**Hand-over after the visit: harvester head for a forestry service company**

The customer runs and repairs timber harvesters for contractors and wants to build a head of its own, 60 a year. It is a forestry harvester head: it hangs from the crane, grips a standing tree, saws it off, tips over with it, strips the branches, measures the stem and cuts it into logs.

What it must do:
- Fell trees up to 600 mm across. Delimb stems from 50 to 450 mm. The heaviest stem weighs 3 t.
- Pull the stem through with at least 30 kN, and run it at 3.5 m/s or faster when it is free of branches.
- Tip from upright to at least 105 degrees, because they work on slopes.
- Read length in steps of 5 mm or finer, and read diameter.

What it must fit:
- The carrier gives 300 l/min at 30 MPa, through 1 inch pressure and return hoses and 1/2 inch drain and load-sensing hoses. It also gives 24 V (32 V at most), 10 A, with CAN.
- The boom is a 150 mm square tube. The fleet's rotator has a flange with six M16 screws on a 235 mm circle and a 120 mm spigot.
- Rotator, swing link and head together may weigh 2,250 kg; the crane takes no more at full reach.

Conditions: frost, rain, mud, and branches that hit everything. Electrics sealed to IP67. Protection against a broken saw chain as ISO 11837 asks.

Their own mechanics do the repairs in the forest. They want every hinge pin out with hand tools, with no torch, and the valves within reach without taking the head off the crane.

They aim at 55,000 euros a head, bought units included. How it is made and who supplies it is up to us.

---

Sizes are in millimetres. Heights count from the underside of the saw box, x runs toward the stem.

## What a 3 t stem does to the head

- Hanging load: 3 t of stem and about 2 t of head, 5 t or 49 kN. The bought rotator is rated for 16 t.
- At the tilt axis: about 4.6 t, doubled for jerks, on two pins: 4,600 × 9.81 × 2 / 2 = 45 kN each.
- Feeding: 34 kN along the stem, which a knife may meet in full at a thick branch; the knives' strength against it is still to be calculated.

## Moving the stem

| Option | At the brief's limits | Verdict |
|---|---|---|
| Stroke feed, 600 per stroke | 3.5 m/s needs six strokes a second, plus returns | too slow |
| Three driven rollers of 934 cc | 300 l/min gives 107 rpm, 2.9 m/s; a third motor (86 kg), drum (about 85) and arm (about 80) add some 250 kg | out |
| Two driven rollers and fixed rails | see below | chosen |

Two radial piston motors of 934 cc drive drums of 520 directly. At 30 MPa each gives about 4,400 N m, so the pull is 2 × 4,400 / 0.26 = 34 kN. At 300 l/min they turn at 160 rpm, or 4.4 m/s before leakage. Motors of 780 cc would pull only 28 kN; motors of 1,250 cc would reach only 3.3 m/s.

The arms press each roller on with 14,000 / 0.378 = 37 kN when they hang straight down, harder on thicker stems and less on thin ones. The full pull then needs a grip coefficient of 34 / 74 = 0.46. I don't trust a smooth drum on wet bark with that, so the drums carry spikes.

## Rollers that lean as they open

A tipped head has the stem hanging under it. Rollers parallel to their arm pins and square to the stem would only squeeze it, and the knives would carry its weight and drag on it. So each arm pin is fixed aslant (11 degrees down, 8 inward) and the roller sits 12.5 degrees askew to it. The roller then leans by itself, from about 3 degrees shut to 18 open. At 18 degrees, 30 kN of grip pushes the stem onto the rails with about 9 kN per roller.

The lean left when shut would make straight drums overlap by about 12 at their front ends. The spikes therefore fall 2.4 degrees toward the front.

## One cylinder for both arms

Two cylinders would need something to keep the arms level. One cylinder (80/45) across both arms and a crossed link rod cost less. The cylinder pulls 103 kN; I size the rod for 110 kN, a whole grip on one roller. It is 25 thick and dips 28 off its line where it is 76 deep: 110,000 / 1,900 + 110,000 × 28 / 24,067 = 186 MPa, against 345.

## Tipping over with the tree

A single tilt cylinder in the middle would need a bore of 99 and would stand where valves and hoses go. Two of bore 70 fit inside the legs of the tilt frame. At 25 MPa, pushing back upright (tipping over, they pull with two thirds of this):

| Position | Lever | Torque of the pair |
|---|---|---|
| upright | 123 | 23.7 kN m |
| lying flat | 142 | 27 kN m |
| 105 degrees | 95 | 18 kN m |
| 120 degrees, at the buffers | 34 | 6.6 kN m |

Flat, they hold a 3 t stem whose balance point is 0.9 m off the axis toward its top; toward its butt the cylinders pull, which is enough for 0.6 m. The last position is weak because the crank stops 8 degrees short of dead centre. That comes of a long travel from a stroke of 320, and stays open: 6.6 kN m holds 3 t only 0.2 m off the axis. If the customer must lift such stems from beyond 105 degrees, which is to be asked, the crank has to change. The cylinders cannot bottom first, so rubber buffers take the blow.

Each tilt pin sees at most 115 + 45 = 160 kN, about 50 MPa on its bronze bush. The pins twist the frame, so their ears and cranks stand on a closed beam, 120 × 60 × 10.

## Knives, measuring and saw

Two crossing upper knives and one lower knife wrap the stem. Their inner faces have radii of 285 and 315, which take a stem of 450. The upper pair closes on 40, the lower knife only on about 150; thinner stems are left to the other knives. One fixed knife sits above the rails, and another under the saw box's roof works when the stem runs back.

A toothed wheel of 220 with 256 pulses a turn reads 691 / 256 = 2.7 per pulse. Magnetic sensors beside the upper knives' hubs read diameter.

With a 600 stem on the rails, the farthest bark lies 895 from the saw's axis. A 750 bar reaches 785; a 1,000 bar reaches 1,035. The saw's 32 cc motor at 8,500 rpm takes 272 l/min, so sawing and feeding take turns.

Chip openings in the saw box's walls would lie at chain height and let a piece of a broken chain fly straight out. So the walls are closed, but for a notch of 40 beside the gap that the bar swings out of. Chips leave through that gap, through six holes of 120 in the floor and through its opening under the sprocket, 245 long. A straight way through the longest of these dips by at least 12 in 245, so with the head upright on level land it leads into the ground. Down a slope steeper than 1 in 20 it may not; how the floor's openings do there and with the head tipped belongs to the chain test. Whether they clear wet chips and snow is to be tried.

## What is cast and what is plate

At 60 a year, patterns and cut plate pay; forging dies don't.

| Pieces | Material | Process | What it asks of the shape |
|---|---|---|---|
| Spine, roller arms, wheel arm | cast steel | sand casting | draft of 1.5 degrees, cores, stock on seats |
| Moving knives, top knife | 42CrMo4 | sand casting, edge hardened and ground | moving knives part on the blade's ridge |
| Frame, tilt frame, saw box, link rod | S355 | laser or plasma cut, some bent, mostly welded | pin seats finished after welding |
| Rails, spike bars, measuring wheel | wear steel 450 HB | cut; rails and bars welded warm | flat profiles |
| Hood, arm covers | S235 | cut, bent | 4 thick |
| Pins | 42CrMo4 | turned, hardened, ground | threaded or bored for draw bolts |
| Bushes | phosphor bronze | turned | flange is the thrust washer |
| Hose block | S355 | sawn, drilled | straight bores only |

The cost aim decides the plate: S355 in thick sections instead of high-strength plate. That costs mass.

Motors, cylinders, saw, valve pack, rotator, swing damper, sensors and connectors are bought.

## Pins that come out in the forest

The arm, knife and link pins have tapered ends that spread slit sleeves in the lugs; each tilt pin has one such end. Wear in a lug is taken up by the bolt. Cylinder pins are held by one screw. The arm's rear bush is loaded most: it takes about two thirds of the cylinder's 103 kN, and the overhung roller levers it the same way.

## Oil and signals

Four hoses leave a clamp on the boom, pass the rotator in one guarded loop and end at a block on the tilt frame. A second loop enters a recess in the hood. At 300 l/min a 1 inch hose runs at 9.9 m/s. The block's galleries have a bore of 18.5, so oil runs there at 18.6 m/s for a short way; one drill size for all four costs some pressure.

A sealed module reads the sensors and switches the valve coils. Eight coils at 0.8 A take 6.4 A of the 10 A.

## Order of assembly and service

1. Weld the frame, finish the bores, paint.
2. Fit the measuring unit, then knives and their cylinders.
3. Fit the arm cylinder, arms with the link rod, motors and rollers.
4. Fit saw, module, valves and hood.
5. Pin on the tilt frame, then rotator, link and crane.

For service the head is laid on its buffers and the engine is stopped. Oil alone would not hold it there safely: a moved valve or a loosened hose could swing the head onto a mechanic's hands. So each leg of the tilt frame carries a lock strap, 15 thick, on two M16 bolts. Turned end for end on the same two threads, its eye slips over the tilt stop and keeps it at the buffer, with 5 of play. For that the stops may only touch the rubber: pulled more than 5 into it, they keep the eyes off, so the tilt is eased before the engine stops.

At 30 MPa the cylinders push with 7.9 kN m, and the head's 1.75 t, taken at 0.4 m off the axis, adds 6.9: 14.8 / 0.37 = 40 kN. One strap alone must take that. Its eye sees 40,000 / 570 = 70 MPa, and the stop, loaded 118 out from its plate, 40,000 × 118 / 21,200 = 223 MPa, against 335. The weld at the stop's foot, which bears the same 4.7 kN m, isn't sized yet; that must be done before release.

Once both straps are on, two bolts free the hood, which swings over onto the top deck.

## Check against the brief

| Target | Verdict |
|---|---|
| Fell 600 | met: bar reaches 1,035, 895 needed |
| Delimb 50 to 450 | met by the upper knives' geometry; the lower knife doesn't reach stems under about 150; quality to be tested |
| 3 t stem | rotator met: 5 of 16 t; tilt bushes see 50 MPa, the alloy's limit to be set against it; the swing damper's load rating to be confirmed; tilt is weak near 120 degrees, which stays open |
| Pull 30 kN | 34 kN at 30 MPa before losses (28 at 25 MPa); 30 takes 87% of the motors' theoretical torque, which their maker has to confirm; the spikes' grip to be tested |
| 3.5 m/s | met: 4.4 before leakage |
| Tip 105 degrees | met: 120 |
| Length step 5 | met: 2.7 |
| Diameter | sensors fitted; accuracy to be tested |
| 2,250 kg | budget 1,890 with the boom's end; the pieces, lock straps included, add up to an estimated 2,017, which is 127 over it and 233 under the limit; most hoses and the oil come on top and must be added in; to be weighed |
| Oil, 24 V, boom, rotator | met: feeding and saw in turn stay within 300 l/min; the coils take 6.4 A of 10 at 24 V and 8.5 at 32 V, but in hard frost their resistance falls and they could pass 10, so the module must limit their current; 150 tube; six M16 on 235, spigot 120. Whether the coils bear 32 V is to be confirmed |
| Frost, mud, branches | hood and covers fitted; a shield for the second hose loop isn't in the model yet; steel, seals and oil await the customer's lowest temperature |
| IP67 | module and plugs rated; valve coils and sensors to be confirmed |
| ISO 11837 | guard and catcher fitted, saw box walls closed at chain height; to be tested, and the closed walls may hold chips back |
| Pins out with hand tools | all are held by screws; to be tried on worn joints |
| Valves within reach on the crane | met: within reach with the head laid down and both lock straps on |
| 55,000 euros | not costed: prices and hours must be added up first; S355, the single arm cylinder and bought units serve it |
| 60 a year | suits patterns and cut plate |

The heavy places of the cast arms also need a check for voids on the first castings.

design.py (build123d, millimetres) builds the pieces and their assembly, and ends with product, the parts list, where each made piece names the folder of its shop programs. Its other words: bodies: what moves as one, the first standing still; joins: how the copies of a body hold; joints: a tree, each at 0 in the pose drawn; stops: copies that meet at the end of a range; loops: pins that close a linkage; cables: drawn only; order: each copy with the way it comes from, and how far; show: about six seconds of the product at work; stands: false if it is held, hung or bolted down; mounted: what a wall, door or bench holds; yearly: how many are made in a year; spec: the ratings, loads, sizes and flows of such a product; drives: what moves each axis; tools: tool points with their payload. Part 1 of 5:

FILE: design.py
"""Two-roller harvester head, hanging upright from the tip of its crane with arms and knives open.

x runs from the hood toward the stem, z up the stem, and the lower knife is on the right (-y).
Heights count from the underside of the saw box.
"""
from functools import cache
from math import acos, asin, atan2, cos, degrees, hypot, radians, sin, tan
from typing import NamedTuple

from build123d import *


DRAFT, BLEND, SEAM = 1.5, 3, 0.03  # of castings; the root gap of a weld
RIGHT, LEFT = -1, 1
SIDES = (RIGHT, LEFT)

# Standard screws: coarse pitch; ISO 4017 flats and head height; ISO 4762 head diameter and key
PITCH = {3: 0.5, 4: 0.7, 5: 0.8, 6: 1, 8: 1.25, 10: 1.5, 12: 1.75, 16: 2, 20: 2.5}
HEX_HEAD = {8: (13, 5.3), 10: (16, 6.4), 12: (18, 7.5), 16: (24, 10), 20: (30, 12.5)}
CAP_HEAD = {3: (5.5, 2.5), 4: (7, 3), 5: (8.5, 4), 6: (10, 5), 8: (13, 6), 10: (16, 8), 12: (18, 10), 16: (24, 14)}
CLEAR = {3: 3.4, 4: 4.5, 5: 5.5, 6: 6.6, 8: 9, 10: 11, 12: 13.5, 16: 17.5, 20: 22}

# Pins and bushes
PLAY, PRESS, CLOSE_IN = 0.06, 0.09, 0.06  # off every pin; on every bush; what its bore loses as it is pressed in
WHEEL_PIN, EYE_PIN, KNIFE_PIN, MAIN_PIN = 25, 35, 45, 60
WHEEL_SEAT, KNIFE_SEAT, MAIN_SEAT = 32, 53, 70
THRUST, END_PLAY = 4, 0.5  # room for a bush's flange, and what the flange leaves of it
FACING = 2  # milled after welding off every face that a flange runs on
KNIFE_BUSH, ARM_BUSH, TILT_BUSH = 45, 55, 54
BUSHES = {"tilt": (MAIN_PIN, MAIN_SEAT, TILT_BUSH, 92), "arm": (MAIN_PIN, MAIN_SEAT, ARM_BUSH, 92), "knife": (KNIFE_PIN, KNIFE_SEAT, KNIFE_BUSH, 72), "wheel": (WHEEL_PIN, WHEEL_SEAT, 30, 48)}  # bore, seat, length, flange
GREASE_WAY, GREASE_GROOVE = 6, 1  # through and round a bush that has no mate
NIPPLE = (10, 8, 11, 5, 7, 8, 2)
CONE, CONE_DROP, CONE_GAP = 26, 4, 5  # expanding pins: length and fall of the taper, room left to draw up
SLEEVE_FLANGE, SLEEVE_STAND, SLIT = 8, 3, 2  # the flange stands off the lug, so a sleeve can spread by 0.9 before it lands
FORK_GRIP, EYE_WIDTH, EYE_RADIUS, EYE_LEAD = 90, 44, 32, 37
FORK_SEAT, FORK_FLOOR, FORK_STAND, FORK_SINK = 91, 12, 1, 14  # where a fork is reached from one side only: depth of the blind seat, its tapped floor, room under the pin's head, depth of its screw
PIN_RIM, PIN_HEAD_HIGH, WASHER, PIN_DRAW = 6.5, 5, 4, 0.1  # a pin is that much shorter than what it clamps
RELIEF, FORK_BORE, TILT_WASHER = (0.8, 0.3, 2.5), 18, 3  # undercut DIN 509 E: radius, depth, width
BOSS, BOSS_LONG, BOSS_PLAY = 90, 40, 0.5
TOOLING = 6.6  # holes by which wide plates are screwed to the mill's table

# Crane tip, swing damper and rotator
ROTATOR_X, ROTATOR_HIGH = 150, 242
ROTATOR_PIN_Z, LINK_LONG = 2190, 210
CRANE_PIN_Z = ROTATOR_PIN_Z + LINK_LONG
LINK_GAP, LINK_EYE, LINK_PACK, FORK_PLATE = 104, 50, 72, 40
LINK_GRIP = LINK_GAP + 2 * FORK_PLATE
BRAKE_PLATE, BRAKE_HUB, LINK_DISCS = 12, 64, (-27, -9, 9, 27)
BOOM, BOOM_WALL, BOOM_LONG, BOOM_LEAN, BOOM_Y = 150, 8, 850, 7, 20
BOOM_END_Z, BOOM_END = 2610, 30
BOOM_PAD, BOOM_PAD_UP, BOOM_PAD_SCREWS = (150, 110, 25), 72, [(-52, -22), (52, -22)]
CLAMP_UP, CLAMP_PLATE, CLAMP_OUT, CLAMP_SLIT, CLAMP_EAR = 490, 40, 135, 2, 15
CLAMP_MIDDLE, CLAMP_HALF = 95, 157
CLAMP_PORTS = [(CLAMP_MIDDLE + x, thread) for x, thread in [(-95, 33), (-35, 22), (35, 22), (95, 33)]]
CLAMP_BOLTS = [CLAMP_MIDDLE + x for x in (-140, 0, 140)]
UNIONS, UNION_COLLAR = {33: (45, 50), 22: (32, 36)}, 12  # by thread: waist, flats
CLAMP_CABLE, PORT_PITCH = (60, -93), {33: 2, 22: 1.5}
GLAND, FINE_PITCH = (12, 8, 15, 5, 15, 14, 7), 1.5  # thread, its length, flats, nut, cap across and long, cable
SOCKETS = {12: (17, 12, 16, 42, 7), 20: (25, 23, 27, 56, 12)}  # round connectors M12 and M23 by panel thread: flats, coupling thread, plug across and long, cable
SOCKET_NUT, COUPLING = 5, 9
HOSE_ENDS = {33: (16, 41, 18, 46, 85, 22, 38), 22: (14, 27, 14, 32, 70, 12, 22)}  # by thread: its length, flats, nut, sleeve across and long, bore, hose
CRIMP = 50
GUARD_PATH = [(37, -215, 2324), (-37, -218, 2206), (-138, -236, 2111), (-309, -266, 1995), (-486, -307, 1889), (-599, -337, 1812), (-654, -334, 1769), (-702, -312, 1724), (-747, -228, 1625),
              (-709, -123, 1545), (-660, -80, 1519), (-600, -47, 1507)]  # no hose in it bends more tightly than R150
SPIRAL, SPIRAL_WALL, SPIRAL_TURNS, SPIRAL_GAP = 112, 6, 28, 6
GUARD_ANGLES, GUARD_CABLE = (25, 295, 115, 205), 68  # where the hose of each port lies in the guard, and the cable
ROTATOR_CIRCLE, ROTATOR_FLANGE, ROTATOR_FLANGE_HIGH, ROTATOR_SPIGOT = 235, 270, 22, 120  # the rotator's flange: 6 x M16

# Tilt frame
TILT = (0, 880)
TILT_RANGE, TILT_BACK = 120, 1
LEG_Y, LEG = 400, 30
TILT_TOP_Z, TILT_TOP, TILT_SKIN, TILT_BENDS = 1850, 25, 10, (80, 16, 16)  # the knee is rolled
TILT_ANCHOR = (-90, 1552)
CRANK = (-130, 748)  # set 7 degrees round, so that the cylinders stop 8 degrees short of dead centre
LEG_HUB, LEG_BOSS, LEG_NIPPLE = 70, 12, 190  # the nipple feeds the bush's idle side
TILT_CYLINDER_Y, CHEEK_Y, CHEEK, TILT_SPACER, RIB_Y = 343, 275, 25, 15, 150
HORN = [(-248, 1200), (-193, 1131)]
BUMPER, BUMPER_HIGH, BUMPER_Y, BUMPER_PAD = 60, 42, 395, 15
STOP, STOP_Y, STOP_HOLLOW = 60, 450, (25, 10)  # it reaches out past the leg, into the lock strap's eye
LOCK, LOCK_EYE, LOCK_BOLTS = 15, (70, 54), [(-202, 1207), (-168, 1243)]  # the strap's thickness, its eye's bore and outer radius, its threads in the leg
BLOCK = (60, 260, 130)  # along the slope, across, off the slope
BLOCK_DOWN, PORT_ROWS, PORT_DEEP, PORT_FLOOR = 95, (38, 104), 20, 48
GALLERY_PLUG, GALLERY_PITCH, GALLERY_THREAD, GALLERY_X = 20, 1.5, 15.5, -6
GALLERY = GALLERY_PLUG - GALLERY_PITCH
PORTS = [(104, 22), (37, 33), (-37, 33), (-104, 22)]  # ISO 9974-1 ports, with room for a spanner between them: place, thread
SPOT_FACES, SPOT_DEEP = {33: 49, 22: 33}, 1  # the hose ends seal on them
BLOCK_SCREWS = [(0, -73), (0, 73)]
SLOPE_BOLTS = [(down, side * y) for side in SIDES for down, y in [(60, 223), (137, 141)]]  # they close the threads for a hose shield
LEG_TOOLING, CRANK_TOOLING = [(-70, 945), (-92, 1010)], [(-85, 805), (45, 822)]

# Frame
BACK_X, BACK = -20, 15
BED_X, CENTRE_X, CENTRE = 350, 310, 32
RAIL, RAIL_WIDE, RAIL_RAMP = 30, 50, 45  # wear rails on the spine
STEM_X, RAILS = BED_X + RAIL, [(830, 1628), (284, 424)]
WEB_Y, WEB, GUSSET = 95, 15, 12
LOW_DECK_Z, DECK, TOP_DECK_Z, TOP_DECK = 250, 20, 1640, 25
FOOT_Z = LOW_DECK_Z + DECK
SHELF_Z, KNIFE_DECK_Z = 545, 1275
SIDE_Y, SIDE, SIDE_RIB = 295, 25, 15
CRANK_PLATE, CRANK_BOSS = 20, 60
CRANK_Y = SIDE_Y + FORK_SEAT - CRANK_PLATE
EAR_Y, EAR, EAR_FACED = LEG_Y + LEG + LEG_BOSS + THRUST - FACING, 25, 50
BEAM_AT, BEAM, BEAM_WALL, BEAM_LIP = (104, 862), (60, 120), 10, 8  # hollow section 120 x 60 x 10
BEAM_Z = (BEAM_AT[1] - BEAM[1] / 2 - BEAM_LIP, BEAM_AT[1] + BEAM[1] / 2 + BEAM_LIP)
WEB_TOP, WEB_NOSE, WEB_NOTCH = 1375, 118, 1050
LUG_TIE, LUG_GUSSET_Z, LUG_GUSSET_Y, CABLE_HOLE = 30, 1338, 385, (18, 232)
DECK_BOLTS, DECK_CIRCLE = (65, -252), 125  # five bolts close the threads for a further sensor
WALL_Y, WALL, WALL_Z, WALL_X = 328, 10, 1385, 222
POCKET_Z = (455, 800)
WAIST_Z, WAIST_Y, WAIST_X = (830, 925), 98, 276  # spine and webs give way to the arms when they are shut
WING_END = 170  # from the arm pin, inward
SAW_SKIN, SAW_FLOOR, SAW_BEND, SAW_TIP_RISE = 8, 12, 18, 15  # the floor rises toward the bar's nose
FLOOR_RAIL, FLOOR_RAIL_ENDS = (25, 60), [(-102, -346.4), (692, 524)]  # along the floor's open edge
SAW_BACK = [(-100, -355), (-180, -340), (-180, -150), (25, 350), (400, 800)]
SAW_END = [SAW_BACK[-1], (560, 860), (700, 780), (700, 520)]
HOUSING_Z = 400
HOUSING_FRONT = [SAW_END[-1], (585, 400), (375, 385), (250, 620)]
LID_POSTS, POST, POST_THREAD = [(655, 560), (560, 800), (315, 615)], 30, 26
GROMMET_HOLE, GROMMET_Y = 36, 48

# Chain oil tank: 6 l between the webs, on the saw box's roof
TANK_X, TANK_Z, TANK_TOP = 272, 395, 15
TANK_FILLER, TANK_OUTLET = (40, 365), (252, 290)
NECK, NECK_WALL, NECK_RUNS, NECK_BEND, NECK_TOWARD = 38, 3.5, (75, 75), (50, 80), (-0.6, 0, 0.8)  # the filler neck ends outside the frame, behind its left side
FILLER = (33, 14, 41, 12, 38, 8, 2)

# Roller arms: each pin is fixed and slanted, and the roller is askew to it, so the roller leans as the arm opens
ARM_PIN = (80, 465, 1300)
PIN_DIP, PIN_TOE, ROLLER_SKEW = 11, 8, 12.5
ARM_OPEN, ARM_RANGE = 55, 77
ARM_LONG, ROLLER_AT = 378, 445  # the motor's zero: from the pin, and along it
ARM_NIPPLE = (-100, 225)  # direction, and place along the pin
LUG, LUG_RADIUS, LUG_FACED = 40, 60, 66
ARM_HUB, HUB_FROM, HUB_TO = 104, LUG - FACING + THRUST, 347
ARM_GRIP = HUB_TO + THRUST - FACING + LUG
FORK_FROM, FORK_GAP, FORK_LUG, FORK_LEVER, FORK_ANGLE = 115, 40, 25, 150, 26
CUP, CUP_BACK, CUP_FACE, CUP_WALL, CUP_FLANGE, CUP_HOLE = 350, -120, 10, 22, 45, 170
CUP_TOOLING, HUB_TOOLING = [(x, y) for x in (-94, 94) for y in (-54, 54)], [(385, -108), (385, 108)]
TAB_FROM, TAB_TOOLING = 47, [(68, 78), (84, 97), (68, 116)]  # a tab on the hub holds the arm on the mill: from the pin, direction
CUP_FLAT = -75  # the core leaves the cup's back flat from here outward
BEAM_FRONT, BEAM_ROOT = -42, (-415, -178)
MOTOR_SEAT, MOTOR_CIRCLE, MOTOR_SCREWS, MOTOR_FLANGE, MOTOR_PORTS = 266, 305, 8, 25, 68  # radial piston wheel motor
COVER_SKIN, COVER_BEND, COVER_FACE = 4, 6, -195
COVER_OUTLINE = [(-38, -73), (65, -87), (103, -51), (137, 35), (95, 99), (-38, 67)]
COVER_FLARE = (48, 62, 52, 45, 32)
COVER_SCREWS = [(10, -152), (0, 136)]

# A crossed link keeps both arms at one angle: from a lever above the right pin to the cylinder's lever under the left one
LINK_ANGLES = {RIGHT: 172, LEFT: FORK_ANGLE}
LINK_FROM, LINK_LUG, LINK_PAD = 50, 20, (46, 4)
LINK_AT = (LINK_FROM + LINK_LUG + FORK_FROM) / 2
LINK_ROLL = -6  # it lies so midway in both forks
LINK_ROD, LINK_ROD_EYE = 25, 46  # it passes the 110 kN of a whole grip on one roller, and buckles at twice that
LINK_ROD_EDGES = [(-365, 25, -27), (-210, 10, -66), (-120, 10, -66), (230, 26, -44), (365, 24, -26)]  # along it, top, bottom: it dips under the right knife's lever
LINK_BEARING = (62, 22, 53, 35)  # spherical plain bearing GEH35ES-2RS (ISO 12240-1): outside, its width, ball, its width
LONG_FORK_SEAT, LONG_FORK_SINK, FORK_TO = 148, 19, FORK_FROM + FORK_SEAT + FORK_FLOOR
LINK_TOOLING = [(-375, 0), (375, 0)]

# Rollers
ROLLER, ROLLER_LONG, BARS, BAR = 520, 364, 30, 15
ROLLER_BACK, ROLLER_TAPER = -29, 2.4  # the drum reaches back over the arm's cup, and its spikes fall toward the front, to grip a 40 stem on the rails
RING, RING_BORE, RING_PLATE, BAR_ROOT = 464, 390, 20, 210
DISC_AT, HUB_SPIGOT, HUB_CIRCLE, HUB_BOLTS = 240, 175, 225, 6  # wheel hub: 6 x M20 on 225
RINGS_AT = (-23, 65, 153, 309)  # with the disc they leave no bar free for more than 68
SPIKES, SPIKE_HIGH, SPIKE_TIP, SPIKE_FLANK, SPIKE_ROOT = 9, 16, 8, 12, 6

# Knives
UPPER_PIVOT, LOWER_PIVOT = (270, 205), (365, -400)
UPPER_HUB_Z, LOWER_HUB_Z = (1314, 1631), (299, 531)
KNIFE_HUB, HUB_DRAFT, HUB_RIB = 88, 1.1, (56, 244)
UPPER_RANGE, LOWER_RANGE = 106, 85  # the upper knives close on a 40 stem
UPPER_LEVER, LOWER_LEVER = (85, 48), (120, 195)  # length, direction when open
UPPER_ANCHOR, LOWER_ANCHOR, BRACE_Y = (-140, 170), (-125, -262), 236
ANCHOR_TOOLING = [(-150, -100), (-150, 100), (-50, 0)]
UPPER_CYLINDER_Z, LOWER_CYLINDER_Z = 1425, 357
UPPER_ARC, LOWER_ARC = ((380, -20), 285), ((294, 155), 315)  # the blade's inner face: centre from the pivot, radius
RIGHT_BLADE, LEFT_BLADE, LOWER_BLADE = (1456, 1492, 1585), (1326, 1362, 1442), (420, 460, 524)  # heel, ridge, edge
EDGE_ANGLE, EDGE_LAND, CAST_LAND, BEVEL_DEEP = 35, 0.6, 6, 18
TOP_KNIFE_ARC, TOP_KNIFE_HALF, TOP_KNIFE_HIGH, TOP_KNIFE_FOOT = 600, 19, 80, 28
TOP_KNIFE_SCREWS = [(205, -50), (205, 50), (268, -105), (268, 105)]
FIXED_KNIFE, FIXED_KNIFE_WIDE, FIXED_KNIFE_HALF, FIXED_BEVEL = 50, 66, 14, 35
FIXED_KNIFE_SCREWS = [(332, -55), (332, 55), (338, -118), (338, 118)]
TO_RAILS = Pos(RAIL, 0)  # both fixed knives stand flush with the rails
SENSOR_AT, SENSOR_BOX, SENSOR_SCREWS = (182, 205), (60, 80, 40), [(-8, -27), (-8, 27)]
MAGNET_RING = (74, 100, 14)
KNIFE_LUG, STOCK = 22, 3

# Measuring wheel
WHEEL_PIVOT, WHEEL_AT, WHEEL_TAIL, WHEEL_ANCHOR = (235, 750), (295, 580), (125, 710), (95, 450)
WHEEL, WHEEL_PLATE, WHEEL_TEETH, WHEEL_OUT, WHEEL_IN = 220, 12, 36, 10, 12
WHEEL_ARM_Y, WHEEL_ARM = -35, 36
WHEEL_BEARING = (25, 52, 20.6)  # double-row ball bearing 3205
WHEEL_BOSS_Y, WHEEL_SHOULDER = (-62, -17), 5
WHEEL_CIRCLE, ENCODER_CIRCLE, WHEEL_FLANGE = 56, 72, (76, 9, 30)  # the shaft's flange: across, thick, spigot
CIRCLIP, CIRCLIP_GROOVE = 1.2, (23.9, 1.3)  # DIN 471 for a 25 shaft
SHAFT_END, MAGNET, MAGNET_SEAT = 48, (10, 6), (10.1, 2)
WHEEL_HUB_RADIUS, WHEEL_NIPPLE_Y = 29, 20
TAIL_RADIUS, TAIL_NIPPLE = 26, 125  # the direction of the tail's nipple

# Saw
SAW_PIVOT, SAW_HOME, SAW_RANGE, BAR_Z = (480, 560), -123, 95, 135
SAW_BAR, SAW_BAR_THICK, SPROCKET, NOSE, DRIVE_LINK = 1000, 6, 90, 70, (2, 7)
SAW_CIRCLE, SAW_FLANGE, SAW_SCREWS, BAR_SCREWS = 250, 20, (60, 120, 240, 300), (100, 140)
SHOT_GUARD, SHOT_GUARD_ANGLES, SHOT_GUARD_Z, CATCHER = 160, range(12, 197, 46), 85, (76, 24)  # chain shot guard and chain catcher behind the sprocket, as ISO 11837 asks

# Hood
HOOD_SKIN, HOOD_BEND = 4, 6
HOOD_FRONT, HOOD_CORNER, HOOD_BACK = (-22, 280), (-180, 280), (-285, 145)
HOOD_TOP, HOOD_EAVE, HOOD_LIP, HOOD_SILL = 1515, 1390, 1036, 787
RECESS_Y, RECESS_X, HOOD_GAP = 213, -142, 3
HOOD_HINGE, HINGE_Y, HINGE_EYE, HINGE_LUGS = (-36, 1531), 130, 14, (20, 12)  # the lugs on the frame and on the hood
HINGE_SCREW = (16, 16, 12, 18, 24, 11)  # shoulder screw ISO 7379: shoulder across and long, thread and its length, head across and high
HOOD_SCREWS = [(-45, side * HOOD_FRONT[1], z) for side, z in [(RIGHT, 690), (LEFT, 985)]]
SKIRT_POSTS = [(side * y, z) for side in SIDES for y, z in [(105, 815), (186, 965)]]
HOOD_BLOCK, PLUG, PLUG_AT = (50, 40, 25), 22, (45, 765)

# Valve pack and control module
VALVE_Z, VALVE_FOOT = (1060, 1330), 15
VALVE_SCREWS = [(y, z) for y in (-150, 150) for z in (1085, 1305)]
MANIFOLD, MANIFOLD_SLOPE = (-204, 1017), 45
INLETS = [(-112, 22), (-42, 33), (32, 33), (102, 22)]  # place, thread
MODULE_Z, MODULE, MODULE_WALL, MODULE_LID = 655, (220, 160, 42), 6, 3
MODULE_FEET = [(x, y) for x in (-122, 122) for y in (-50, 50)]
LID_SCREWS = [(x, y) for x in (-102, 102) for y in (-72, 72)]
BOARD, BOARD_Z = (180, 120, 1.6), 11
BOARD_SCREWS = [*((x, y) for x in (-84, 84) for y in (-54, 54)), (30, 26)]  # the last takes the push on the fuse
OUTLETS, OUTLET_Z = [(-75, 12), (-45, 12), (-15, 20), (15, 12), (45, 12), (75, 12)], 28  # the sockets: place, thread
LAMP, LIGHT_PIPE = (76, -30), 5
PLUGS, PLUG_Y = [(-75, 5), (-60, 5), (-42, 57), (25, 15), (51, 7.5), (68, 5)], 48  # on the board, one for each socket: first pin, and from it to the last


# ---------------------------------------------------------------- drawing aids

class Lobe(NamedTuple):
    """A circle that an outline wraps round."""
    x: float
    y: float
    r: float


def polar(length, angle, about=(0, 0)):
    return (about[0] + length * cos(radians(angle)), about[1] + length * sin(radians(angle)))


def both(half):
    """A whole outline from its half at positive first coordinates."""
    return half + [Lobe(-c.x, c.y, c.r) if isinstance(c, Lobe) else (-c[0], *c[1:]) for c in reversed(half) if c[0]]


def across(half):
    """A whole outline from its half at positive second coordinates."""
    return half + [Lobe(c.x, -c.y, c.r) if isinstance(c, Lobe) else (c[0], -c[1], *c[2:]) for c in reversed(half) if c[1]]


def outline(corners):
    """A face through corners (x, y), rounded corners (x, y, r) and lobes."""
    if sum(a[0] * b[1] - a[1] * b[0] for a, b in zip(corners, corners[1:] + corners[:1])) < 0:
        corners = corners[::-1]
    lines = []
    for a, b in zip(corners, corners[1:] + corners[:1]):
        ra, rb = (c.r if isinstance(c, Lobe) else 0 for c in (a, b))
        way = degrees(atan2(b[1] - a[1], b[0] - a[0]) - asin((rb - ra) / hypot(b[0] - a[0], b[1] - a[1])))
        lines.append([Vector(polar(ra, way - 90, a)), Vector(polar(rb, way - 90, b)), Vector(polar(1, way))])
    edges = []
    for k, corner in enumerate(corners):
        before, after = lines[k - 1], lines[k]
        if len(corner) == 3:
            if not isinstance(corner, Lobe):
                back = corner[2] * tan(acos(before[2].dot(after[2])) / 2)
                before[1], after[0] = before[1] - before[2] * back, after[0] + after[2] * back
            edges.append(Edge.make_tangent_arc(before[1], before[2], after[0]))
    face = Face(Wire.combine(edges + [Edge.make_line(a, b) for a, b, _ in lines])[0])
    return face if face.normal_at().Z > 0 else -face


def holes(places, d):
    with Locations(*places):
        Circle(d / 2, mode=Mode.SUBTRACT)


def boss_holes(pivots):
    """Each boss is tacked against the rear of its cut hole, and bored after welding."""
    with Locations(*((x + BOSS_PLAY / 2, y) for x, y in pivots)):
        Circle((BOSS + BOSS_PLAY) / 2, mode=Mode.SUBTRACT)


def turned(profile):
    """A face of (radius, z) corners, ready to revolve about Z."""
    return Plane.XZ * outline(profile)


def rod(d, start, end):
    start, end = Vector(start), Vector(end)
    return Solid.make_cylinder(d / 2, (end - start).length, Plane(start, z_dir=end - start))


def tapped(d, deep, pitch=None):
    """A blind thread from z = 0 downward, with the tap drill's run-out and point."""
    pitch = pitch or PITCH[d]
    core, floor = round(d - pitch, 1) / 2, deep + 3 * pitch
    return Solid.revolve(turned([(0, 5), (d / 2, 5), (d / 2, -deep), (core, -deep), (core, -floor), (0, -floor - core / tan(radians(59)))]), 360, Axis.Z)


def blind_seat(deep, through):
    """A fork pin's seat from z = 0 downward, with the thread for its bolt in the floor."""
    return rod(EYE_PIN, (0, 0, 1), (0, 0, -deep)) + rod(10, (0, 0, 0), (0, 0, -through - 1))


def drawn_nipple(at, way):
    """The grease nipple of a bought unit."""
    return facing(at, way) * Solid.revolve(turned([(0, -4), (5.5, -4), (5.5, 5), (2.5, 6), (3.3, 11), (0, 12)]), 360, Axis.Z)


def drafted(face, up, down=0, edge=0):
    """A cast prism that narrows both ways from its parting at z = 0."""
    with BuildPart() as prism:
        extrude(face, up, taper=DRAFT)
        if down:
            extrude(-face, down, taper=DRAFT)
        if edge:
            ends = prism.edges().group_by(Axis.Z)
            fillet(ends[-1] + ends[0] if down else ends[-1], edge)
    return prism.part


def inside_corners(casting):
    """The sharp edges that a pattern maker fills with a fillet."""
    sides = {}
    for face in casting.faces():
        for edge in face.edges():
            sides.setdefault(edge, []).append((face.normal_at(edge @ 0.5), edge % 0.5))
    return [edge for edge, pair in sides.items() if len(pair) == 2 and pair[0][0].cross(pair[0][1]).dot(pair[1][0]) > 0.2]


def roofed(solid, low, high):
    """Cuts the ends of a round that lies in the parting y = 0 to a draft."""
    size = 2 * solid.bounding_box().max.Y
    fall = size * tan(radians(DRAFT))
    roof = Plane.YZ.offset(-size) * outline([(0, low), (size, low + fall), (size, high - fall), (0, high), (-size, high - fall), (-size, low + fall)])
    return solid & Solid.extrude(roof, (2 * size, 0, 0))


def normal_of(points):
    return sum(((a - points[0]).cross(b - points[0]) for a, b in zip(points[1:], points[2:])), Vector()).normalized()


def folded(facets, thick, radius, inside, beside=(), relief=0):
    """Sheet metal whose outer skin is these flat facets. Each is bent off the first one before it that shares an edge;
    other shared edges, and those shared with the facets beside, are left as seams to weld. radius: one, or one for each bend."""
    def edges_of(points):
        return list(zip(points, points[1:] + points[:1]))

    def same(one, other):
        return (one[0] - other[0]).length + (one[1] - other[1]).length < 0.1

    skins, bends = [], {}
    for k, facet in enumerate([*facets, *beside]):
        points = [Vector(p) for p in facet]
        meets = [(j, i, same(e, f)) for j, s in enumerate(skins) for i, e in enumerate(edges_of(s)) for f in edges_of(points) if same(e, f) or same(e, f[::-1])]
        flip = meets[0][2] if meets else normal_of(points).dot(points[0] - Vector(inside)) < 0
        skins.append(points[::-1] if flip else points)
        if meets and k < len(facets):
            bends[k] = meets[0][:2]
    normals, flats, ends = [normal_of(s) for s in skins], [], {}
    radii = dict(zip(bends, radius if isinstance(radius, tuple) else [radius] * len(bends)))
    for k, points in enumerate(skins[:len(facets)]):
        lines = []
        for edge in edges_of(points):
            way = (edge[1] - edge[0]).normalized()
            inward, back = normals[k].cross(way), 0
            mate = next((j for j, s in enumerate(skins) if any(same(edge, f[::-1]) for f in edges_of(s))), None)
            if mate is not None:
                half, ridge = tan(acos(normals[k].dot(normals[mate])) / 2), normals[mate].dot(inward) < 0
                bent = bends.get(k, [None])[0] == mate or bends.get(mate, [None])[0] == k
                back = (radii[max(k, mate)] + thick * ridge) * half if bent else thick * ridge * half + SEAM
            lines.append((edge[0] + inward * back, edge[1] + inward * back, way, inward, mate))
        corners = []
        for a, b in zip(lines[-1:] + lines, lines):
            turn = a[2].dot(b[3])
            corners.append([a[1], b[0]] if abs(turn) < 0.1 else [a[1] + a[2] * ((b[0] - a[1]).dot(b[3]) / turn)])
        for i, line in enumerate(lines):
            ends[k, line[4]] = (corners[i][-1], corners[(i + 1) % len(lines)][0], line[2], line[3])
        flats.append(Solid.extrude(Face(Wire.make_polygon([p for c in corners for p in c])), -normals[k] * thick))
    for k, (j, _) in bends.items():
        (a, b, way, inward), (c, d, _, _) = ends[j, k], ends[k, j]
        start, end = a + way * (max(0, (d - a).dot(way)) + relief), b + way * (min(0, (c - b).dot(way)) - relief)
        ridge = normals[k].dot(inward) < 0
        centre = start + normals[j] * (-radii[k] - thick if ridge else radii[k])
        section = Face(Wire.make_polygon([start, end, end - normals[j] * thick, start - normals[j] * thick]))
        flats.append(Solid.revolve(section, degrees(acos(normals[j].dot(normals[k]))), Axis(centre, normals[j].cross(normals[k]))))
    return flats[0].fuse(*flats[1:], tol=0.001).clean()


def upright(plan, low, high):
    """The facets of a wall that stands on a line of points."""
    return [[(*a, low), (*b, low), (*b, high), (*a, high)] for a, b in zip(plan, plan[1:])]


def wall_plane(a, b, z=0):
    """A standing plane from a toward b; its normal points to the right of that way."""
    way = Vector(b) - Vector(a)
    return Plane((*a, z), x_dir=way, z_dir=(way.Y, -way.X, 0))


def sideways(side, y, thick):
    """The place of a plate drawn in x and z that lies from y to y + thick on that side."""
    return Plane.XZ.offset(y if side == RIGHT else -y - thick).location


def facing(point, way, x_dir=None):
    return Plane(Vector(point), x_dir=x_dir, z_dir=Vector(way)).location


def ring_of(circle, count, start=0):
    return [polar(circle / 2, start + k * 360 / count) for k in range(count)]


def swung(point, about, angle):
    arm = Vector(point) - Vector(about)
    return polar(arm.length, degrees(atan2(arm.Y, arm.X)) + angle, about)


def apart(a, b):
    return (Vector(a) - Vector(b)).length


# ---------------------------------------------------------------- places that follow from the sizes

def pin_plane(side):
    """At the rear end of an arm's pin: z along the pin, x level and outward."""
    dip, toe = radians(PIN_DIP), radians(PIN_TOE)
    return Plane((ARM_PIN[0], side * ARM_PIN[1], ARM_PIN[2]), x_dir=(sin(toe), side * cos(toe), 0), z_dir=(cos(dip) * cos(toe), -side * cos(dip) * sin(toe), -sin(dip)))


def rear_lug_plane(side):
    """Turned about the pin so that the slanted root is the same on both sides."""
    pin = pin_plane(side)
    return Plane(pin.origin, x_dir=Vector(0, side, 0) - pin.z_dir * pin.z_dir.Y * side, z_dir=pin.z_dir)


def arm_place(side):
    """An arm's own frame: z along its pin, x toward its roller."""
    return pin_plane(side).location * Rot(0, 0, -side * (90 - ARM_OPEN))


def on_arm(side, lever, angle, along):
    return (arm_place(side) * Pos(*polar(lever, -side * angle), along)).position


MOTOR = Pos(ARM_LONG, 0, ROLLER_AT) * Rot(0, -ROLLER_SKEW, 0)  # in the arm's frame: z along the roller
ARMS_WAY = (pin_plane(RIGHT).z_dir + pin_plane(LEFT).z_dir).normalized()
ROOT_SLANT = degrees(asin(pin_plane(RIGHT).z_dir.Y))
LUG_LONG = (ARM_PIN[1] - WEB_Y - WEB - SEAM) / cos(radians(ROOT_SLANT))
LINK_EYES = [on_arm(side, FORK_LEVER, LINK_ANGLES[side], LINK_AT) for side in SIDES]
LINK_ROD_LONG, LINK_WAY = apart(*LINK_EYES), (LINK_EYES[1] - LINK_EYES[0]).normalized()

UPPER_TIP = polar(*UPPER_LEVER, (UPPER_PIVOT[0], -UPPER_PIVOT[1]))
LOWER_TIP = polar(*LOWER_LEVER, LOWER_PIVOT)
ROTATOR_SCREWS = [polar(ROTATOR_CIRCLE / 2, angle, (ROTATOR_X, 0)) for angle in range(30, 360, 60)]
SENSOR_HOLES = [(SENSOR_AT[0] + x, side * SENSOR_AT[1] + y) for side in SIDES for x, y in SENSOR_SCREWS]
TOP_KNIFE_HOLES, FIXED_KNIFE_HOLES = ([(x + RAIL, y) for x, y in screws] for screws in (TOP_KNIFE_SCREWS, FIXED_KNIFE_SCREWS))
DECK_HOLES = [polar(DECK_CIRCLE / 2, angle, DECK_BOLTS) for angle in range(0, 360, 72)]
WEB_GRIP, LONG_GRIP = 2 * (WEB_Y + WEB), 214
ANCHOR_LUG_Z = LOW_DECK_Z + LONG_GRIP - DECK
TILT_UNDER = TILT_TOP_Z - TILT_TOP
TILT_OUT = LEG_Y + LEG

# The tilt frame's outer skin, on its left side
CREST, KNEE, BROW = (-52, 281, TILT_UNDER), (-200, TILT_OUT, 1630), (-48, TILT_OUT, 1590)
GUARD, GUARD_END = (-232, 1350), (-212, 1295)
SHOULDER = Plane(KNEE, z_dir=(Vector(BROW) - Vector(KNEE)).cross(Vector(CREST) - Vector(KNEE)))
SLOPE_WAY = Vector(KNEE[0] - CREST[0], 0, KNEE[2] - CREST[2]).normalized()
SLOPE = Plane((CREST[0], 0, CREST[2]), x_dir=SLOPE_WAY, z_dir=Vector(0, 1, 0).cross(SLOPE_WAY))
BLOCK_PLACE = SLOPE.location * Pos(BLOCK_DOWN, 0)
BELLY = Plane((235, 0, 1808), x_dir=(-375, 0, -118), z_dir=(118, 0, -375))
HORN_FACE = Plane(((HORN[0][0] + HORN[1][0]) / 2, 0, (HORN[0][1] + HORN[1][1]) / 2), x_dir=(HORN[1][0] - HORN[0][0], 0, HORN[1][1] - HORN[0][1]), z_dir=(HORN[1][1] - HORN[0][1], 0, HORN[0][0] - HORN[1][0]))
STOP_AT = swung(tuple(HORN_FACE.from_local_coords((0, 0, BUMPER_PAD + BUMPER_HIGH + STOP / 2)))[::2], TILT, TILT_RANGE)
LOCK_PARKED = tuple(Vector(LOCK_BOLTS[0]) + Vector(LOCK_BOLTS[1]) - Vector(swung(STOP_AT, TILT, -TILT_RANGE)))[:2]  # half a turn from where the stop meets its buffer
_deck_edge = (BACK_X - HOOD_HINGE[0], TOP_DECK_Z + TOP_DECK - HOOD_HINGE[1])
HOOD_OPEN = degrees(atan2(*_deck_edge) + acos((HOOD_TOP - HOOD_HINGE[1]) / hypot(*_deck_edge)))  # where the hood lies on the top deck
HOOD_PLUG = wall_plane(*[(x, -y) for x, y in (HOOD_BACK, HOOD_CORNER)])
HOOD_PLUG = HOOD_PLUG.shift_origin(HOOD_PLUG.from_local_coords((apart(HOOD_BACK, HOOD_CORNER) - PLUG_AT[0], PLUG_AT[1])))


def on_shoulder(x, z, depth=0):
    n = SHOULDER.z_dir * (1 if SHOULDER.z_dir.Y > 0 else -1)
    return (x, KNEE[1] - (depth + n.X * (x - KNEE[0]) + n.Z * (z - KNEE[2])) / n.Y, z)


def inner_skin(z):
    """Where the inside of the tilt frame's rear plate lies at that height."""
    (x0, z0), (x1, z1) = (KNEE[::2], CREST[::2]) if z > KNEE[2] else (KNEE[::2], GUARD)
    return (x0 + (z - z0) * (x1 - x0) / (z1 - z0) + TILT_SKIN * hypot(x1 - x0, z1 - z0) / abs(z1 - z0), z)


def flipped(facet):
    return [(x, -y, z) for x, y, z in facet]


def spanning(half):
    """A whole facet from its left half."""
    return half + flipped(half)[::-1]


# ---------------------------------------------------------------- crane tip and swing link

def make_boom_tip():
    """The last length of the carrier's boom"""
    with BuildPart() as boom:
        with BuildSketch(Plane.XY.offset(-BOOM)):
            RectangleRounded(BOOM, BOOM, 2 * BOOM_WALL)
            RectangleRounded(BOOM - 2 * BOOM_WALL, BOOM - 2 * BOOM_WALL, BOOM_WALL, mode=Mode.SUBTRACT)
        extrude(amount=BOOM + BOOM_LONG)
        split(bisect_by=Plane.XY.rotated((-BOOM_LEAN, 0, 0)))
    return boom.part


def make_boom_end():
    with BuildPart() as plate:
        with BuildSketch():
            RectangleRounded(LINK_GRIP + 26, 220, 30)
            Circle(25, mode=Mode.SUBTRACT)
        extrude(amount=BOOM_END)
    return plate.part


def make_boom_fork():
    """No wider than the vise opens"""
    high = BOOM_END_Z - CRANE_PIN_Z
    with BuildPart() as fork:
        with BuildSketch():
            add(outline(both([Lobe(0, 0, 74), (76, 100, 60), (52, 160, 30), (75, high)])))
            holes([(0, 0)], KNIFE_PIN)
        extrude(amount=FORK_PLATE)
    return fork.part


def make_boom_pad():
    with BuildPart() as pad:
        with BuildSketch():
            RectangleRounded(*BOOM_PAD[:2], 20)
            holes(BOOM_PAD_SCREWS, 16)
        extrude(amount=BOOM_PAD[2])
    return pad.part


def union_seats():
    for x, thread in CLAMP_PORTS:
        yield Pos(x, -CLAMP_OUT) * Face(Wire.make_circle(UNIONS[thread][0] / 2))


def make_hose_clamp():
    """The half that is welded to the boom."""
    start, end, slit = CLAMP_MIDDLE - CLAMP_HALF, CLAMP_MIDDLE + CLAMP_HALF, CLAMP_SLIT / 2 - CLAMP_OUT
    with BuildPart() as clamp:
        with BuildSketch():
            add(outline([(start, -BOOM / 2 - 20, 10), (-50, -BOOM / 2), (58, -BOOM / 2), (end, slit + 38, 10), (end, slit), (start, slit)]))
            add(list(union_seats()), mode=Mode.SUBTRACT)
            holes([CLAMP_CABLE], 12)
        extrude(amount=CLAMP_PLATE)
        with Locations(*(facing((x, slit, CLAMP_PLATE / 2), (0, -1, 0)) for x in CLAMP_BOLTS)):
            add(tapped(10, 22), mode=Mode.SUBTRACT)
    return clamp.part


def make_clamp_cap():
    """Three bolts draw it across the slit onto the four unions."""
    with BuildPart() as cap:
        with BuildSketch():
            add(Pos(CLAMP_MIDDLE, -CLAMP_OUT - CLAMP_SLIT / 2) * outline(both([(CLAMP_HALF, 0), (CLAMP_HALF, -CLAMP_EAR, 4), (127, -CLAMP_EAR, 4), (110, -38, 20), (30, -31, 20), (14, -CLAMP_EAR, 4)])))
            add(list(union_seats()), mode=Mode.SUBTRACT)
        extrude(amount=CLAMP_PLATE)
        for x in CLAMP_BOLTS:
            add(rod(CLEAR[10], (x, -CLAMP_OUT, CLAMP_PLATE / 2), (x, -CLAMP_OUT - CLAMP_SLIT - CLAMP_EAR, CLAMP_PLATE / 2)), mode=Mode.SUBTRACT)
    return cap.part


def make_union(thread):
    """The oil stays in it: a hose end seals on each of its faces, and the clamp holds its waist."""
    (waist, flats), deep, bore = UNIONS[thread], HOSE_ENDS[thread][0] + 2, HOSE_ENDS[thread][5]
    with BuildPart() as union:
        add(rod(waist, (0, 0, -1), (0, 0, CLAMP_PLATE + 1)))
        for z in (-UNION_COLLAR, CLAMP_PLATE + END_PLAY):
            extrude(Pos(0, 0, z) * outline(ring_of(flats / cos(radians(30)), 6)), UNION_COLLAR - END_PLAY)
        Hole(bore / 2, CLAMP_PLATE + UNION_COLLAR)
        for z in (-UNION_COLLAR, CLAMP_PLATE + UNION_COLLAR - deep):
            add(rod(thread, (0, 0, z), (0, 0, z + deep)), mode=Mode.SUBTRACT)
    return union.part


@cache
def guard_line():
    return Edge.make_spline(GUARD_PATH)


def in_guard(share, radius, angle):
    """A point that far along the hose guard, off its middle line."""
    way = guard_line() % share
    side = way.cross(Vector(-0.3, 0.7, 0.6)).normalized()
    return guard_line() @ share + side * radius * cos(radians(angle)) + way.cross(side) * radius * sin(radians(angle))


def wrapped(d, angle, steps=20):
    return [in_guard(k / steps, SPIRAL / 2 - SPIRAL_WALL - d / 2, angle) for k in range(steps + 1)]


def to_block(y, angle):
    """Where a hose passes between the guard and its port."""
    aside = in_guard(1, 34, angle) - guard_line() @ 1
    return [Vector(-477, y * 0.3 - 4, 1545) + aside * 0.75, Vector(-378, y * 0.8 + 8, 1612) + aside * 0.25]


def pressure_line():
    (y, size), angle = PORTS[2], GUARD_ANGLES[2]
    _, _, nut, _, long, _, d = HOSE_ENDS[size]
    crimped = [(BLOCK_PLACE * Pos(BLOCK[0] / 2 - SPOT_DEEP + nut + long + x, y, PORT_ROWS[1])).position for x in range(-CRIMP, 15, 12)]
    return Edge.make_spline([*crimped, *to_block(crimped[0].Y, angle)[::-1], *wrapped(d, angle)[::-1]], [SLOPE_WAY, -(guard_line() % 0)])


def make_pressure_hose():
    """From its crimped end on the block through the guard; the rest of it, up to the crane, is among the cables."""
    path = pressure_line()
    with BuildPart() as hose:
        with BuildSketch(Plane(path @ 0, z_dir=SLOPE_WAY)):
            Circle(HOSE_ENDS[33][-1] / 2)
            Circle(25.4 / 2, mode=Mode.SUBTRACT)
        sweep(path=path)
    return hose.part


def make_hose_guard():
    """A band wound round the crane's hoses, half a turn at a time."""
    wide = 1 / (SPIRAL_TURNS + 1) - SPIRAL_GAP / guard_line().length
    corners = [(0, SPIRAL / 2), (wide, SPIRAL / 2), (wide, SPIRAL / 2 - SPIRAL_WALL), (0, SPIRAL / 2 - SPIRAL_WALL)]
    rails = [[Edge.make_spline([in_guard(turn / (SPIRAL_TURNS + 1) + ahead, radius, 360 * turn) for turn in (k / 2 + n / 16 for n in range(9))]) for ahead, radius in corners] for k in range(2 * SPIRAL_TURNS)]
    skin = [Face.make_surface_from_curves(a, b) for half in rails for a, b in zip(half, half[1:] + half[:1])]
    ends = [Face.make_surface_from_curves(*(Edge.make_line(half[i] @ end, half[j] @ end) for i, j in ((0, 1), (3, 2)))) for half, end in ((rails[0], 0), (rails[-1], 1))]
    return Solid(Shell(skin + ends)).fix()


def make_swing_link():
    """The body of the swing damper: a pack of discs round the crane's pin, and an eye across it for the rotator's."""
    wide = LINK_GAP - 2 * BRAKE_PLATE - 2 * END_PLAY
    with BuildPart() as link:
        with BuildSketch(Plane.XZ):
            add(outline([Lobe(0, 0, LINK_EYE), (wide / 2 - 2, 90, 60), (wide / 2 - 2, LINK_LONG), (2 - wide / 2, LINK_LONG), (2 - wide / 2, 90, 60)]))
        extrude(amount=wide / 2, both=True)
        pack = Plane.YZ.shift_origin((0, 0, LINK_LONG))
        with BuildSketch(pack):
            Circle(LINK_PACK - 6)
        extrude(amount=wide / 2, both=True)
        with BuildSketch(*(pack.offset(x) for x in LINK_DISCS)):
            Circle(LINK_PACK)
        extrude(amount=BRAKE_PLATE / 2, both=True)
        with Locations(Plane.XZ, pack):
            Hole(BRAKE_HUB / 2)
        for z in (88, 112):
            add(drawn_nipple((2 - wide / 2, 0, z), (-1, 0, 0)))
    return link.part


def make_link_brake(radius, tail):
    """A brake's hub and outer plates, whose tails stand on the root of the fork."""
    with BuildPart() as brake:
        with BuildSketch(*(Plane.XY.offset(side * (LINK_GAP - BRAKE_PLATE - END_PLAY) / 2) for side in SIDES)):
            add(outline(both([Lobe(0, 0, radius), (LINK_EYE - 4, tail - END_PLAY / 2)])))
        extrude(amount=BRAKE_PLATE / 2, both=True)
        Cylinder((BRAKE_HUB - PLAY) / 2, LINK_GAP - BRAKE_PLATE)
        Hole(KNIFE_PIN / 2)
    return brake.part


def make_rotator_housing():
    pin, gap = ROTATOR_PIN_Z - TILT_TOP_Z, LINK_GAP / 2
    with BuildPart() as housing:
        revolve(turned([(62, 80), (104, 80), (104, 128), (92, 132), (92, 190), (104, 194), (104, ROTATOR_HIGH - 10), (90, ROTATOR_HIGH), (0, ROTATOR_HIGH), (0, 200), (62, 200)]), Axis.Z)
        with PolarLocations(95, 14):
            add(rod(17, (0, 0, 120), (0, 0, 200)))
            add(rod(14, (0, 0, 68), (0, 0, 82)))
        for side in SIDES:
            with BuildSketch(Plane(sideways(side, gap, FORK_PLATE))):
                add(outline([(-50, 225), (50, 225), Lobe(0, pin, 58)]))
                holes([(0, pin)], KNIFE_PIN)
            extrude(amount=FORK_PLATE)
        for x in (-18, 18):
            add(rod(26, (x, -80, 255), (x, -gap - FORK_PLATE - 6, 255)))
        add(rod(14, (*polar(97, 218), 108), (*polar(105, 218), 108)), mode=Mode.SUBTRACT)
    return housing.part


def make_rotator_shaft():
    with BuildPart() as shaft:
        revolve(turned([(0, -8), (ROTATOR_SPIGOT / 2 - 0.1, -8), (ROTATOR_SPIGOT / 2 - 0.1, 0), (ROTATOR_FLANGE / 2, 0), (ROTATOR_FLANGE / 2, ROTATOR_FLANGE_HIGH),
                        (85, ROTATOR_FLANGE_HIGH), (85, 79.9), (61.95, 79.9), (61.95, 199.9), (0, 199.9)]), Axis.Z)
        with PolarLocations(ROTATOR_CIRCLE / 2, 6, 30):
            Hole(CLEAR[16] / 2, 30)
    return shaft.part


# ---------------------------------------------------------------- tilt frame

def make_tilt_top():
    with BuildPart() as top:
        with BuildSketch():
            add(outline(across([(CREST[0] - 2, CREST[1] + 2, 6), (88, on_shoulder(88, TILT_UNDER)[1] + 2, 20), Lobe(ROTATOR_X, 0, 142)])))
            holes([(ROTATOR_X, 0)], ROTATOR_SPIGOT + 1)
            holes(ROTATOR_SCREWS, 16)
        extrude(amount=TILT_TOP)
    return top.part


def make_tilt_leg():
    lip = 3  # the shoulder's inner edge lies on this one
    heel = polar(28, LEG_NIPPLE - 90, polar(LEG_HUB, LEG_NIPPLE, TILT))
    with BuildPart() as leg:
        with BuildSketch():
            add(outline([inner_skin(KNEE[2] - 28), (KNEE[0] + 18, KNEE[2] - lip - 5.3), (BROW[0], BROW[2] - lip + 0.02), (-68, 1270, 1500), (-36, 1000, 250), Lobe(*TILT, LEG_HUB), (*heel, 40),
                         (-108, 940, 60), (-150, 1030, 600), HORN[1], HORN[0], (-205, 1265, 40), inner_skin(GUARD[1] + 8)]))
            holes([TILT], MAIN_SEAT)
            holes([TILT_ANCHOR], EYE_PIN)
            holes(LEG_TOOLING, TOOLING)
            holes(LOCK_BOLTS, 16)
        extrude(amount=LEG)
        add(rod(NIPPLE[0], (*TILT, LEG / 2), (*polar(LEG_HUB + 1, LEG_NIPPLE, TILT), LEG / 2)), mode=Mode.SUBTRACT)
    return leg.part


def make_leg_boss(stock=0):
    """One on each side of the leg lengthens the bush's seat."""
    with BuildPart() as boss:
        with BuildSketch():
            Circle(LEG_HUB - 5)
            Circle(MAIN_SEAT / 2, mode=Mode.SUBTRACT)
        extrude(amount=LEG_BOSS + stock)
    return boss.part


def tilt_skin():
    """The rear plate's facets, then the left shoulder and the face of the left leg."""
    def rear(y, z):
        return (KNEE[0] + (GUARD[0] - KNEE[0]) * (z - KNEE[2]) / (GUARD[1] - KNEE[2]), y, z)

    foot = [rear(LEG_Y - 1, GUARD[1]), rear(256, GUARD[1])]
    tab = [*foot, (GUARD_END[0], 282, GUARD_END[1]), (GUARD_END[0], LEG_Y - 1, GUARD_END[1])]
    plate = [spanning([KNEE, rear(TILT_OUT, GUARD[1] + 25), *foot, rear(226, 1500), rear(204, 1522)]), spanning([CREST, KNEE]), tab, flipped(tab)]
    shoulder = [CREST, KNEE, BROW, on_shoulder(-38, 1672), on_shoulder(30, 1680), on_shoulder(85, TILT_UNDER)]
    return plate, shoulder, [KNEE, rear(TILT_OUT, GUARD[1] + 25), (BROW[0], TILT_OUT, GUARD[1]), BROW]


def make_tilt_rear_plate():
    plate, shoulder, leg = tilt_skin()
    with BuildPart() as rear:
        add(folded(plate, TILT_SKIN, TILT_BENDS, (0, 0, 1500), [shoulder, flipped(shoulder), leg, flipped(leg)]))
        with BuildSketch(Plane(BLOCK_PLACE)):
            with Locations(*BLOCK_SCREWS):
                Circle(10 / 2)
            with Locations(*((down - BLOCK_DOWN, y) for down, y in SLOPE_BOLTS)):
                Circle(8 / 2)
        extrude(amount=-TILT_SKIN, mode=Mode.SUBTRACT)
    return rear.part


def make_tilt_shoulder(side):
    plate, shoulder, leg = tilt_skin()
    with BuildPart() as skin:
        add(folded([shoulder], TILT_SKIN, 0, (0, 0, 1500), [plate[1], leg]))
        if side == RIGHT:
            mirror(about=Plane.XZ, mode=Mode.REPLACE)
    return skin.part


def make_tilt_cheek():
    """Carries the inner end of a tilt cylinder's pin"""
    with BuildPart() as cheek:
        with BuildSketch():
            add(outline([inner_skin(1470), inner_skin(1600), inner_skin(1655), inner_skin(1745), (-48, 1745, 10), Lobe(*TILT_ANCHOR, 34)]))
            holes([TILT_ANCHOR], EYE_PIN)
        extrude(amount=CHEEK)
    return cheek.part


def make_tilt_rib():
    """Carries the rotator's load back to the rear plate"""
    nose, tail = (tuple(BELLY.from_local_coords((s, 0)))[::2] for s in (0, 385))
    with BuildPart() as rib:
        extrude(outline([(nose[0] - 25, TILT_UNDER), (inner_skin(TILT_UNDER - 8)[0] + 10, TILT_UNDER), inner_skin(TILT_UNDER - 14), inner_skin(tail[1] + 12), tail,
                         tuple(BELLY.from_local_coords((25, 0)))[::2]]), DECK)
    return rib.part

def make_tilt_belly():
    """Closes the head of the tilt frame"""
    def edge(s):
        x, _, z = BELLY.from_local_coords((s, 0))
        return (s, on_shoulder(x, z, TILT_SKIN)[1] - 0.3)

    with BuildPart() as belly:
        extrude(outline(across([(15, RIB_Y + DECK + 12, 10), edge(190), (265, CHEEK_Y - SEAM), (385, CHEEK_Y - SEAM)])), SAW_SKIN)
    return belly.part


def make_bumper_pad():
    with BuildPart() as pad:
        with BuildSketch():
            RectangleRounded(80, 70, 8)
            Circle(12 / 2, mode=Mode.SUBTRACT)
        extrude(amount=BUMPER_PAD)
    return pad.part


def make_bumper():
    with BuildPart() as bumper:
        revolve(turned([(0, -BUMPER_PAD + 1), (6, -BUMPER_PAD + 1), (6, 0), (BUMPER / 2, 0), (BUMPER / 2 - 2, BUMPER_HIGH, 6), (0, BUMPER_HIGH)]), Axis.Z)
    return bumper.part


def make_lock_strap():
    """Parked on the leg. Turned end for end on its two bolts, it holds the tilt stop at the buffer while the hood is open."""
    with BuildPart() as strap:
        with BuildSketch():
            add(outline([Lobe(*LOCK_PARKED, LOCK_EYE[1]), Lobe(*LOCK_BOLTS[0], 22)]))
            holes([LOCK_PARKED], LOCK_EYE[0])
            holes(LOCK_BOLTS, CLEAR[16])
        extrude(amount=LOCK)
    return strap.part


def make_hose_block():
    """Each hose from the crane meets its line to the head through a plugged gallery."""
    with BuildPart() as block:
        Box(*BLOCK, align=(Align.CENTER, Align.CENTER, Align.MIN))
        with Locations(*BLOCK_SCREWS):
            Hole(CLEAR[10] / 2, BLOCK[2] + 1)
        for y, d in PORTS:
            for z in PORT_ROWS:
                for size, deep in [(SPOT_FACES[d], SPOT_DEEP), (d, PORT_DEEP), (d - PORT_PITCH[d], PORT_FLOOR)]:
                    add(rod(size, (BLOCK[0] / 2, y, z), (BLOCK[0] / 2 - deep, y, z)), mode=Mode.SUBTRACT)
            add(rod(GALLERY, (GALLERY_X, y, BLOCK[2]), (GALLERY_X, y, PORT_ROWS[0])), mode=Mode.SUBTRACT)
            add(rod(GALLERY_PLUG, (GALLERY_X, y, BLOCK[2]), (GALLERY_X, y, BLOCK[2] - GALLERY_THREAD)), mode=Mode.SUBTRACT)
    return block.part


# ---------------------------------------------------------------- frame

def centre_outline():
    low, high = WAIST_Z
    half = [(135, 690, 150), (WAIST_Y, low + 20, 150), (WAIST_Y, high, 100), (112, high + 50, 100), (112, 1290, 12), (38, 1290, 20), (38, TOP_DECK_Z, 3)]
    return outline([(-325, FOOT_Z, 3), (215, FOOT_Z, 3), (215, 335, 20), (135, 345, 30), *both(half), (-135, 400, 60), (-325, 296, 8)])


def wing_plan(side, solid=False):
    """A wing seen from above, as it sweeps forward to the arm pin's front lug."""
    lug = [pin_plane(side).from_local_coords((-WING_END, 0, s)) for s in (ARM_GRIP - LUG - 16, ARM_GRIP + 3)]
    rear, front = ((p.X, p.Y) for p in lug)
    back = [(CENTRE_X, rear[1] + side * 10)] if solid else [rear, (338, side * 170, 150), (CENTRE_X, side * 105)]
    return outline([(CENTRE_X, side * 60), (BED_X - 10, side * 60), (BED_X - 4, side * 125, 120), front, *back])


def wing(side, solid=False):
    rim = outline([(side * 50, 1294, 4), (side * 50, 1010, 4), (side * 112, 1020, 8), (side * 135, 1125, 120), (side * 300, 1190, 4), (side * 300, 1294, 4)])
    with BuildPart() as swept:
        add(Plane.YZ.offset(CENTRE_X) * drafted(rim, 145))
        extrude(Pos(0, 0, 1000) * wing_plan(side, solid), 320, mode=Mode.INTERSECT)
    return swept.part


def make_frame_centre():
    """The cast spine that carries the wear rails, with the pocket for the measuring wheel."""
    face = Plane.YZ.offset(CENTRE_X)
    with BuildPart() as centre:
        with BuildSketch() as body:
            add(centre_outline())
        add(face * drafted(body.face(), CENTRE))
        add(face * drafted(outline(both([(25, 825, 8), (64, 865, 20), (64, 1190, 30), (28, 1240, 30), (28, TOP_DECK_Z - 6, 8)])), BED_X - CENTRE_X, edge=5))
        add(face * drafted(outline(both([(100, FOOT_Z + 8, 10), (100, POCKET_Z[0] - 25, 20)])), BED_X - CENTRE_X, edge=5))
        fillet(inside_corners(centre.part), BLEND)
        for side in SIDES:
            add(wing(side))
        with BuildSketch(Plane.YZ.offset(BED_X)):
            with Locations((0, sum(POCKET_Z) / 2)):
                RectangleRounded(2 * WEB_Y + 3, POCKET_Z[1] - POCKET_Z[0], 22)
        extrude(amount=CENTRE_X - BED_X, taper=DRAFT, mode=Mode.SUBTRACT)
    return centre.part


def make_rail(low, high):
    """The stem slides on it; its ends are ramps."""
    with BuildPart() as rail:
        extrude(outline([(0, 0), (high - low, 0), (high - low, 5), (high - low - RAIL_RAMP, RAIL, 40), (RAIL_RAMP, RAIL, 40), (0, 5)]), RAIL_WIDE)
    return rail.part


def make_back_plate():
    with BuildPart() as plate:
        with BuildSketch():
            add(outline(both([(205, FOOT_Z), (205, 440, 20), (SIDE_Y, 490), (SIDE_Y, TILT[1] - 25), (SIDE_Y - 20, TILT[1]), (SIDE_Y, TILT[1] + 25), (SIDE_Y, BEAM_Z[1]), (275, 960, 30), (275, WALL_Z - 35, 30), (WALL_Y, WALL_Z), (WALL_Y, TOP_DECK_Z)])))
            add(outline([(-200, FOOT_Z), (-335, FOOT_Z), (-335, FOOT_Z + 8), (-270, FOOT_Z + 40), (-200, FOOT_Z + 40)]))
            for y, z, wide, high in [(165, UPPER_CYLINDER_Z + 10, 110, 130), (215, 1195, 80, 130), (0, 1172, 150, 305), (0, 900, 150, 180), (0, 485, 150, 110), (190, 780, 110, 200)]:
                with Locations(*{(y, z), (-y, z)}):
                    RectangleRounded(wide, high, 25, mode=Mode.SUBTRACT)
            holes([(side * GROMMET_Y, UPPER_CYLINDER_Z) for side in SIDES], GROMMET_HOLE)
            holes(VALVE_SCREWS, 12)
            holes([(x, MODULE_Z + y) for x, y in MODULE_FEET], 6)
        extrude(amount=BACK)
    return plate.part


def beam_section(play=0):
    with BuildSketch() as section:
        with Locations(BEAM_AT):
            RectangleRounded(BEAM[0] + play, BEAM[1] + play, 2 * BEAM_WALL + play / 2)
    return section.face()


def make_web(side):
    """Runs from the back plate to the spine; the cross cylinder and the link pass in front of its top"""
    waist = [(CENTRE_X, WAIST_Z[0] - 60), (WAIST_X, WAIST_Z[0] - 35, 30), (WAIST_X, WAIST_Z[1], 30), (CENTRE_X, WAIST_Z[1] + 35)]
    with BuildPart() as web:
        with BuildSketch():
            add(outline([(BACK_X + BACK, FOOT_Z), (CENTRE_X, FOOT_Z), *waist, (CENTRE_X, WEB_NOTCH), (WEB_NOSE, WEB_NOTCH, 40), (WEB_NOSE, WEB_TOP, 15), (BACK_X + BACK, WEB_TOP)]))
            add(Pos(0, 0.2) * beam_section(0.5), mode=Mode.SUBTRACT)
            holes([WHEEL_PIVOT, WHEEL_ANCHOR], WHEEL_PIN)
            holes([WHEEL_TAIL], 80)
            holes([(205, 955)], 70)
            holes([TANK_OUTLET], 12)
            if side == LEFT:
                holes([TANK_FILLER], NECK + 0.2)
        extrude(amount=WEB)
    return web.part


def make_tank_top():
    with BuildPart() as top:
        extrude(outline(across([(BACK_X + BACK, WEB_Y - SEAM), (TANK_X + SAW_SKIN, WEB_Y - SEAM)])), TANK_TOP)
    return top.part


def neck_line():
    """From the inner face of the left web outward and upward."""
    (first, last), (angle, radius) = NECK_RUNS, NECK_BEND
    bend = Edge.make_tangent_arc((first, 0), (1, 0), polar(radius, angle - 90, (first, radius)))
    plane = Plane((TANK_FILLER[0], WEB_Y, TANK_FILLER[1]), x_dir=(0, 1, 0), z_dir=Vector(0, 1, 0).cross(Vector(NECK_TOWARD)))
    return Wire([plane * edge for edge in (Edge.make_line((0, 0), (first, 0)), bend, Edge.make_line(bend @ 1, bend @ 1 + (bend % 1) * last))])


def make_filler_neck():
    path = neck_line()
    with BuildPart() as neck:
        with BuildSketch(Plane(path @ 0, z_dir=path % 0)):
            Circle(NECK / 2)
            Circle(NECK / 2 - NECK_WALL, mode=Mode.SUBTRACT)
        sweep(path=path)
        add(rod(FILLER[0], path @ 1, path @ 1 - (path % 1) * (FILLER[1] + 2)), mode=Mode.SUBTRACT)
    return neck.part


def make_tank_front():
    with BuildPart() as front:
        extrude(outline(both([(WEB_Y - SEAM, FOOT_Z), (WEB_Y - SEAM, TANK_Z)])), SAW_SKIN)
    return front.part
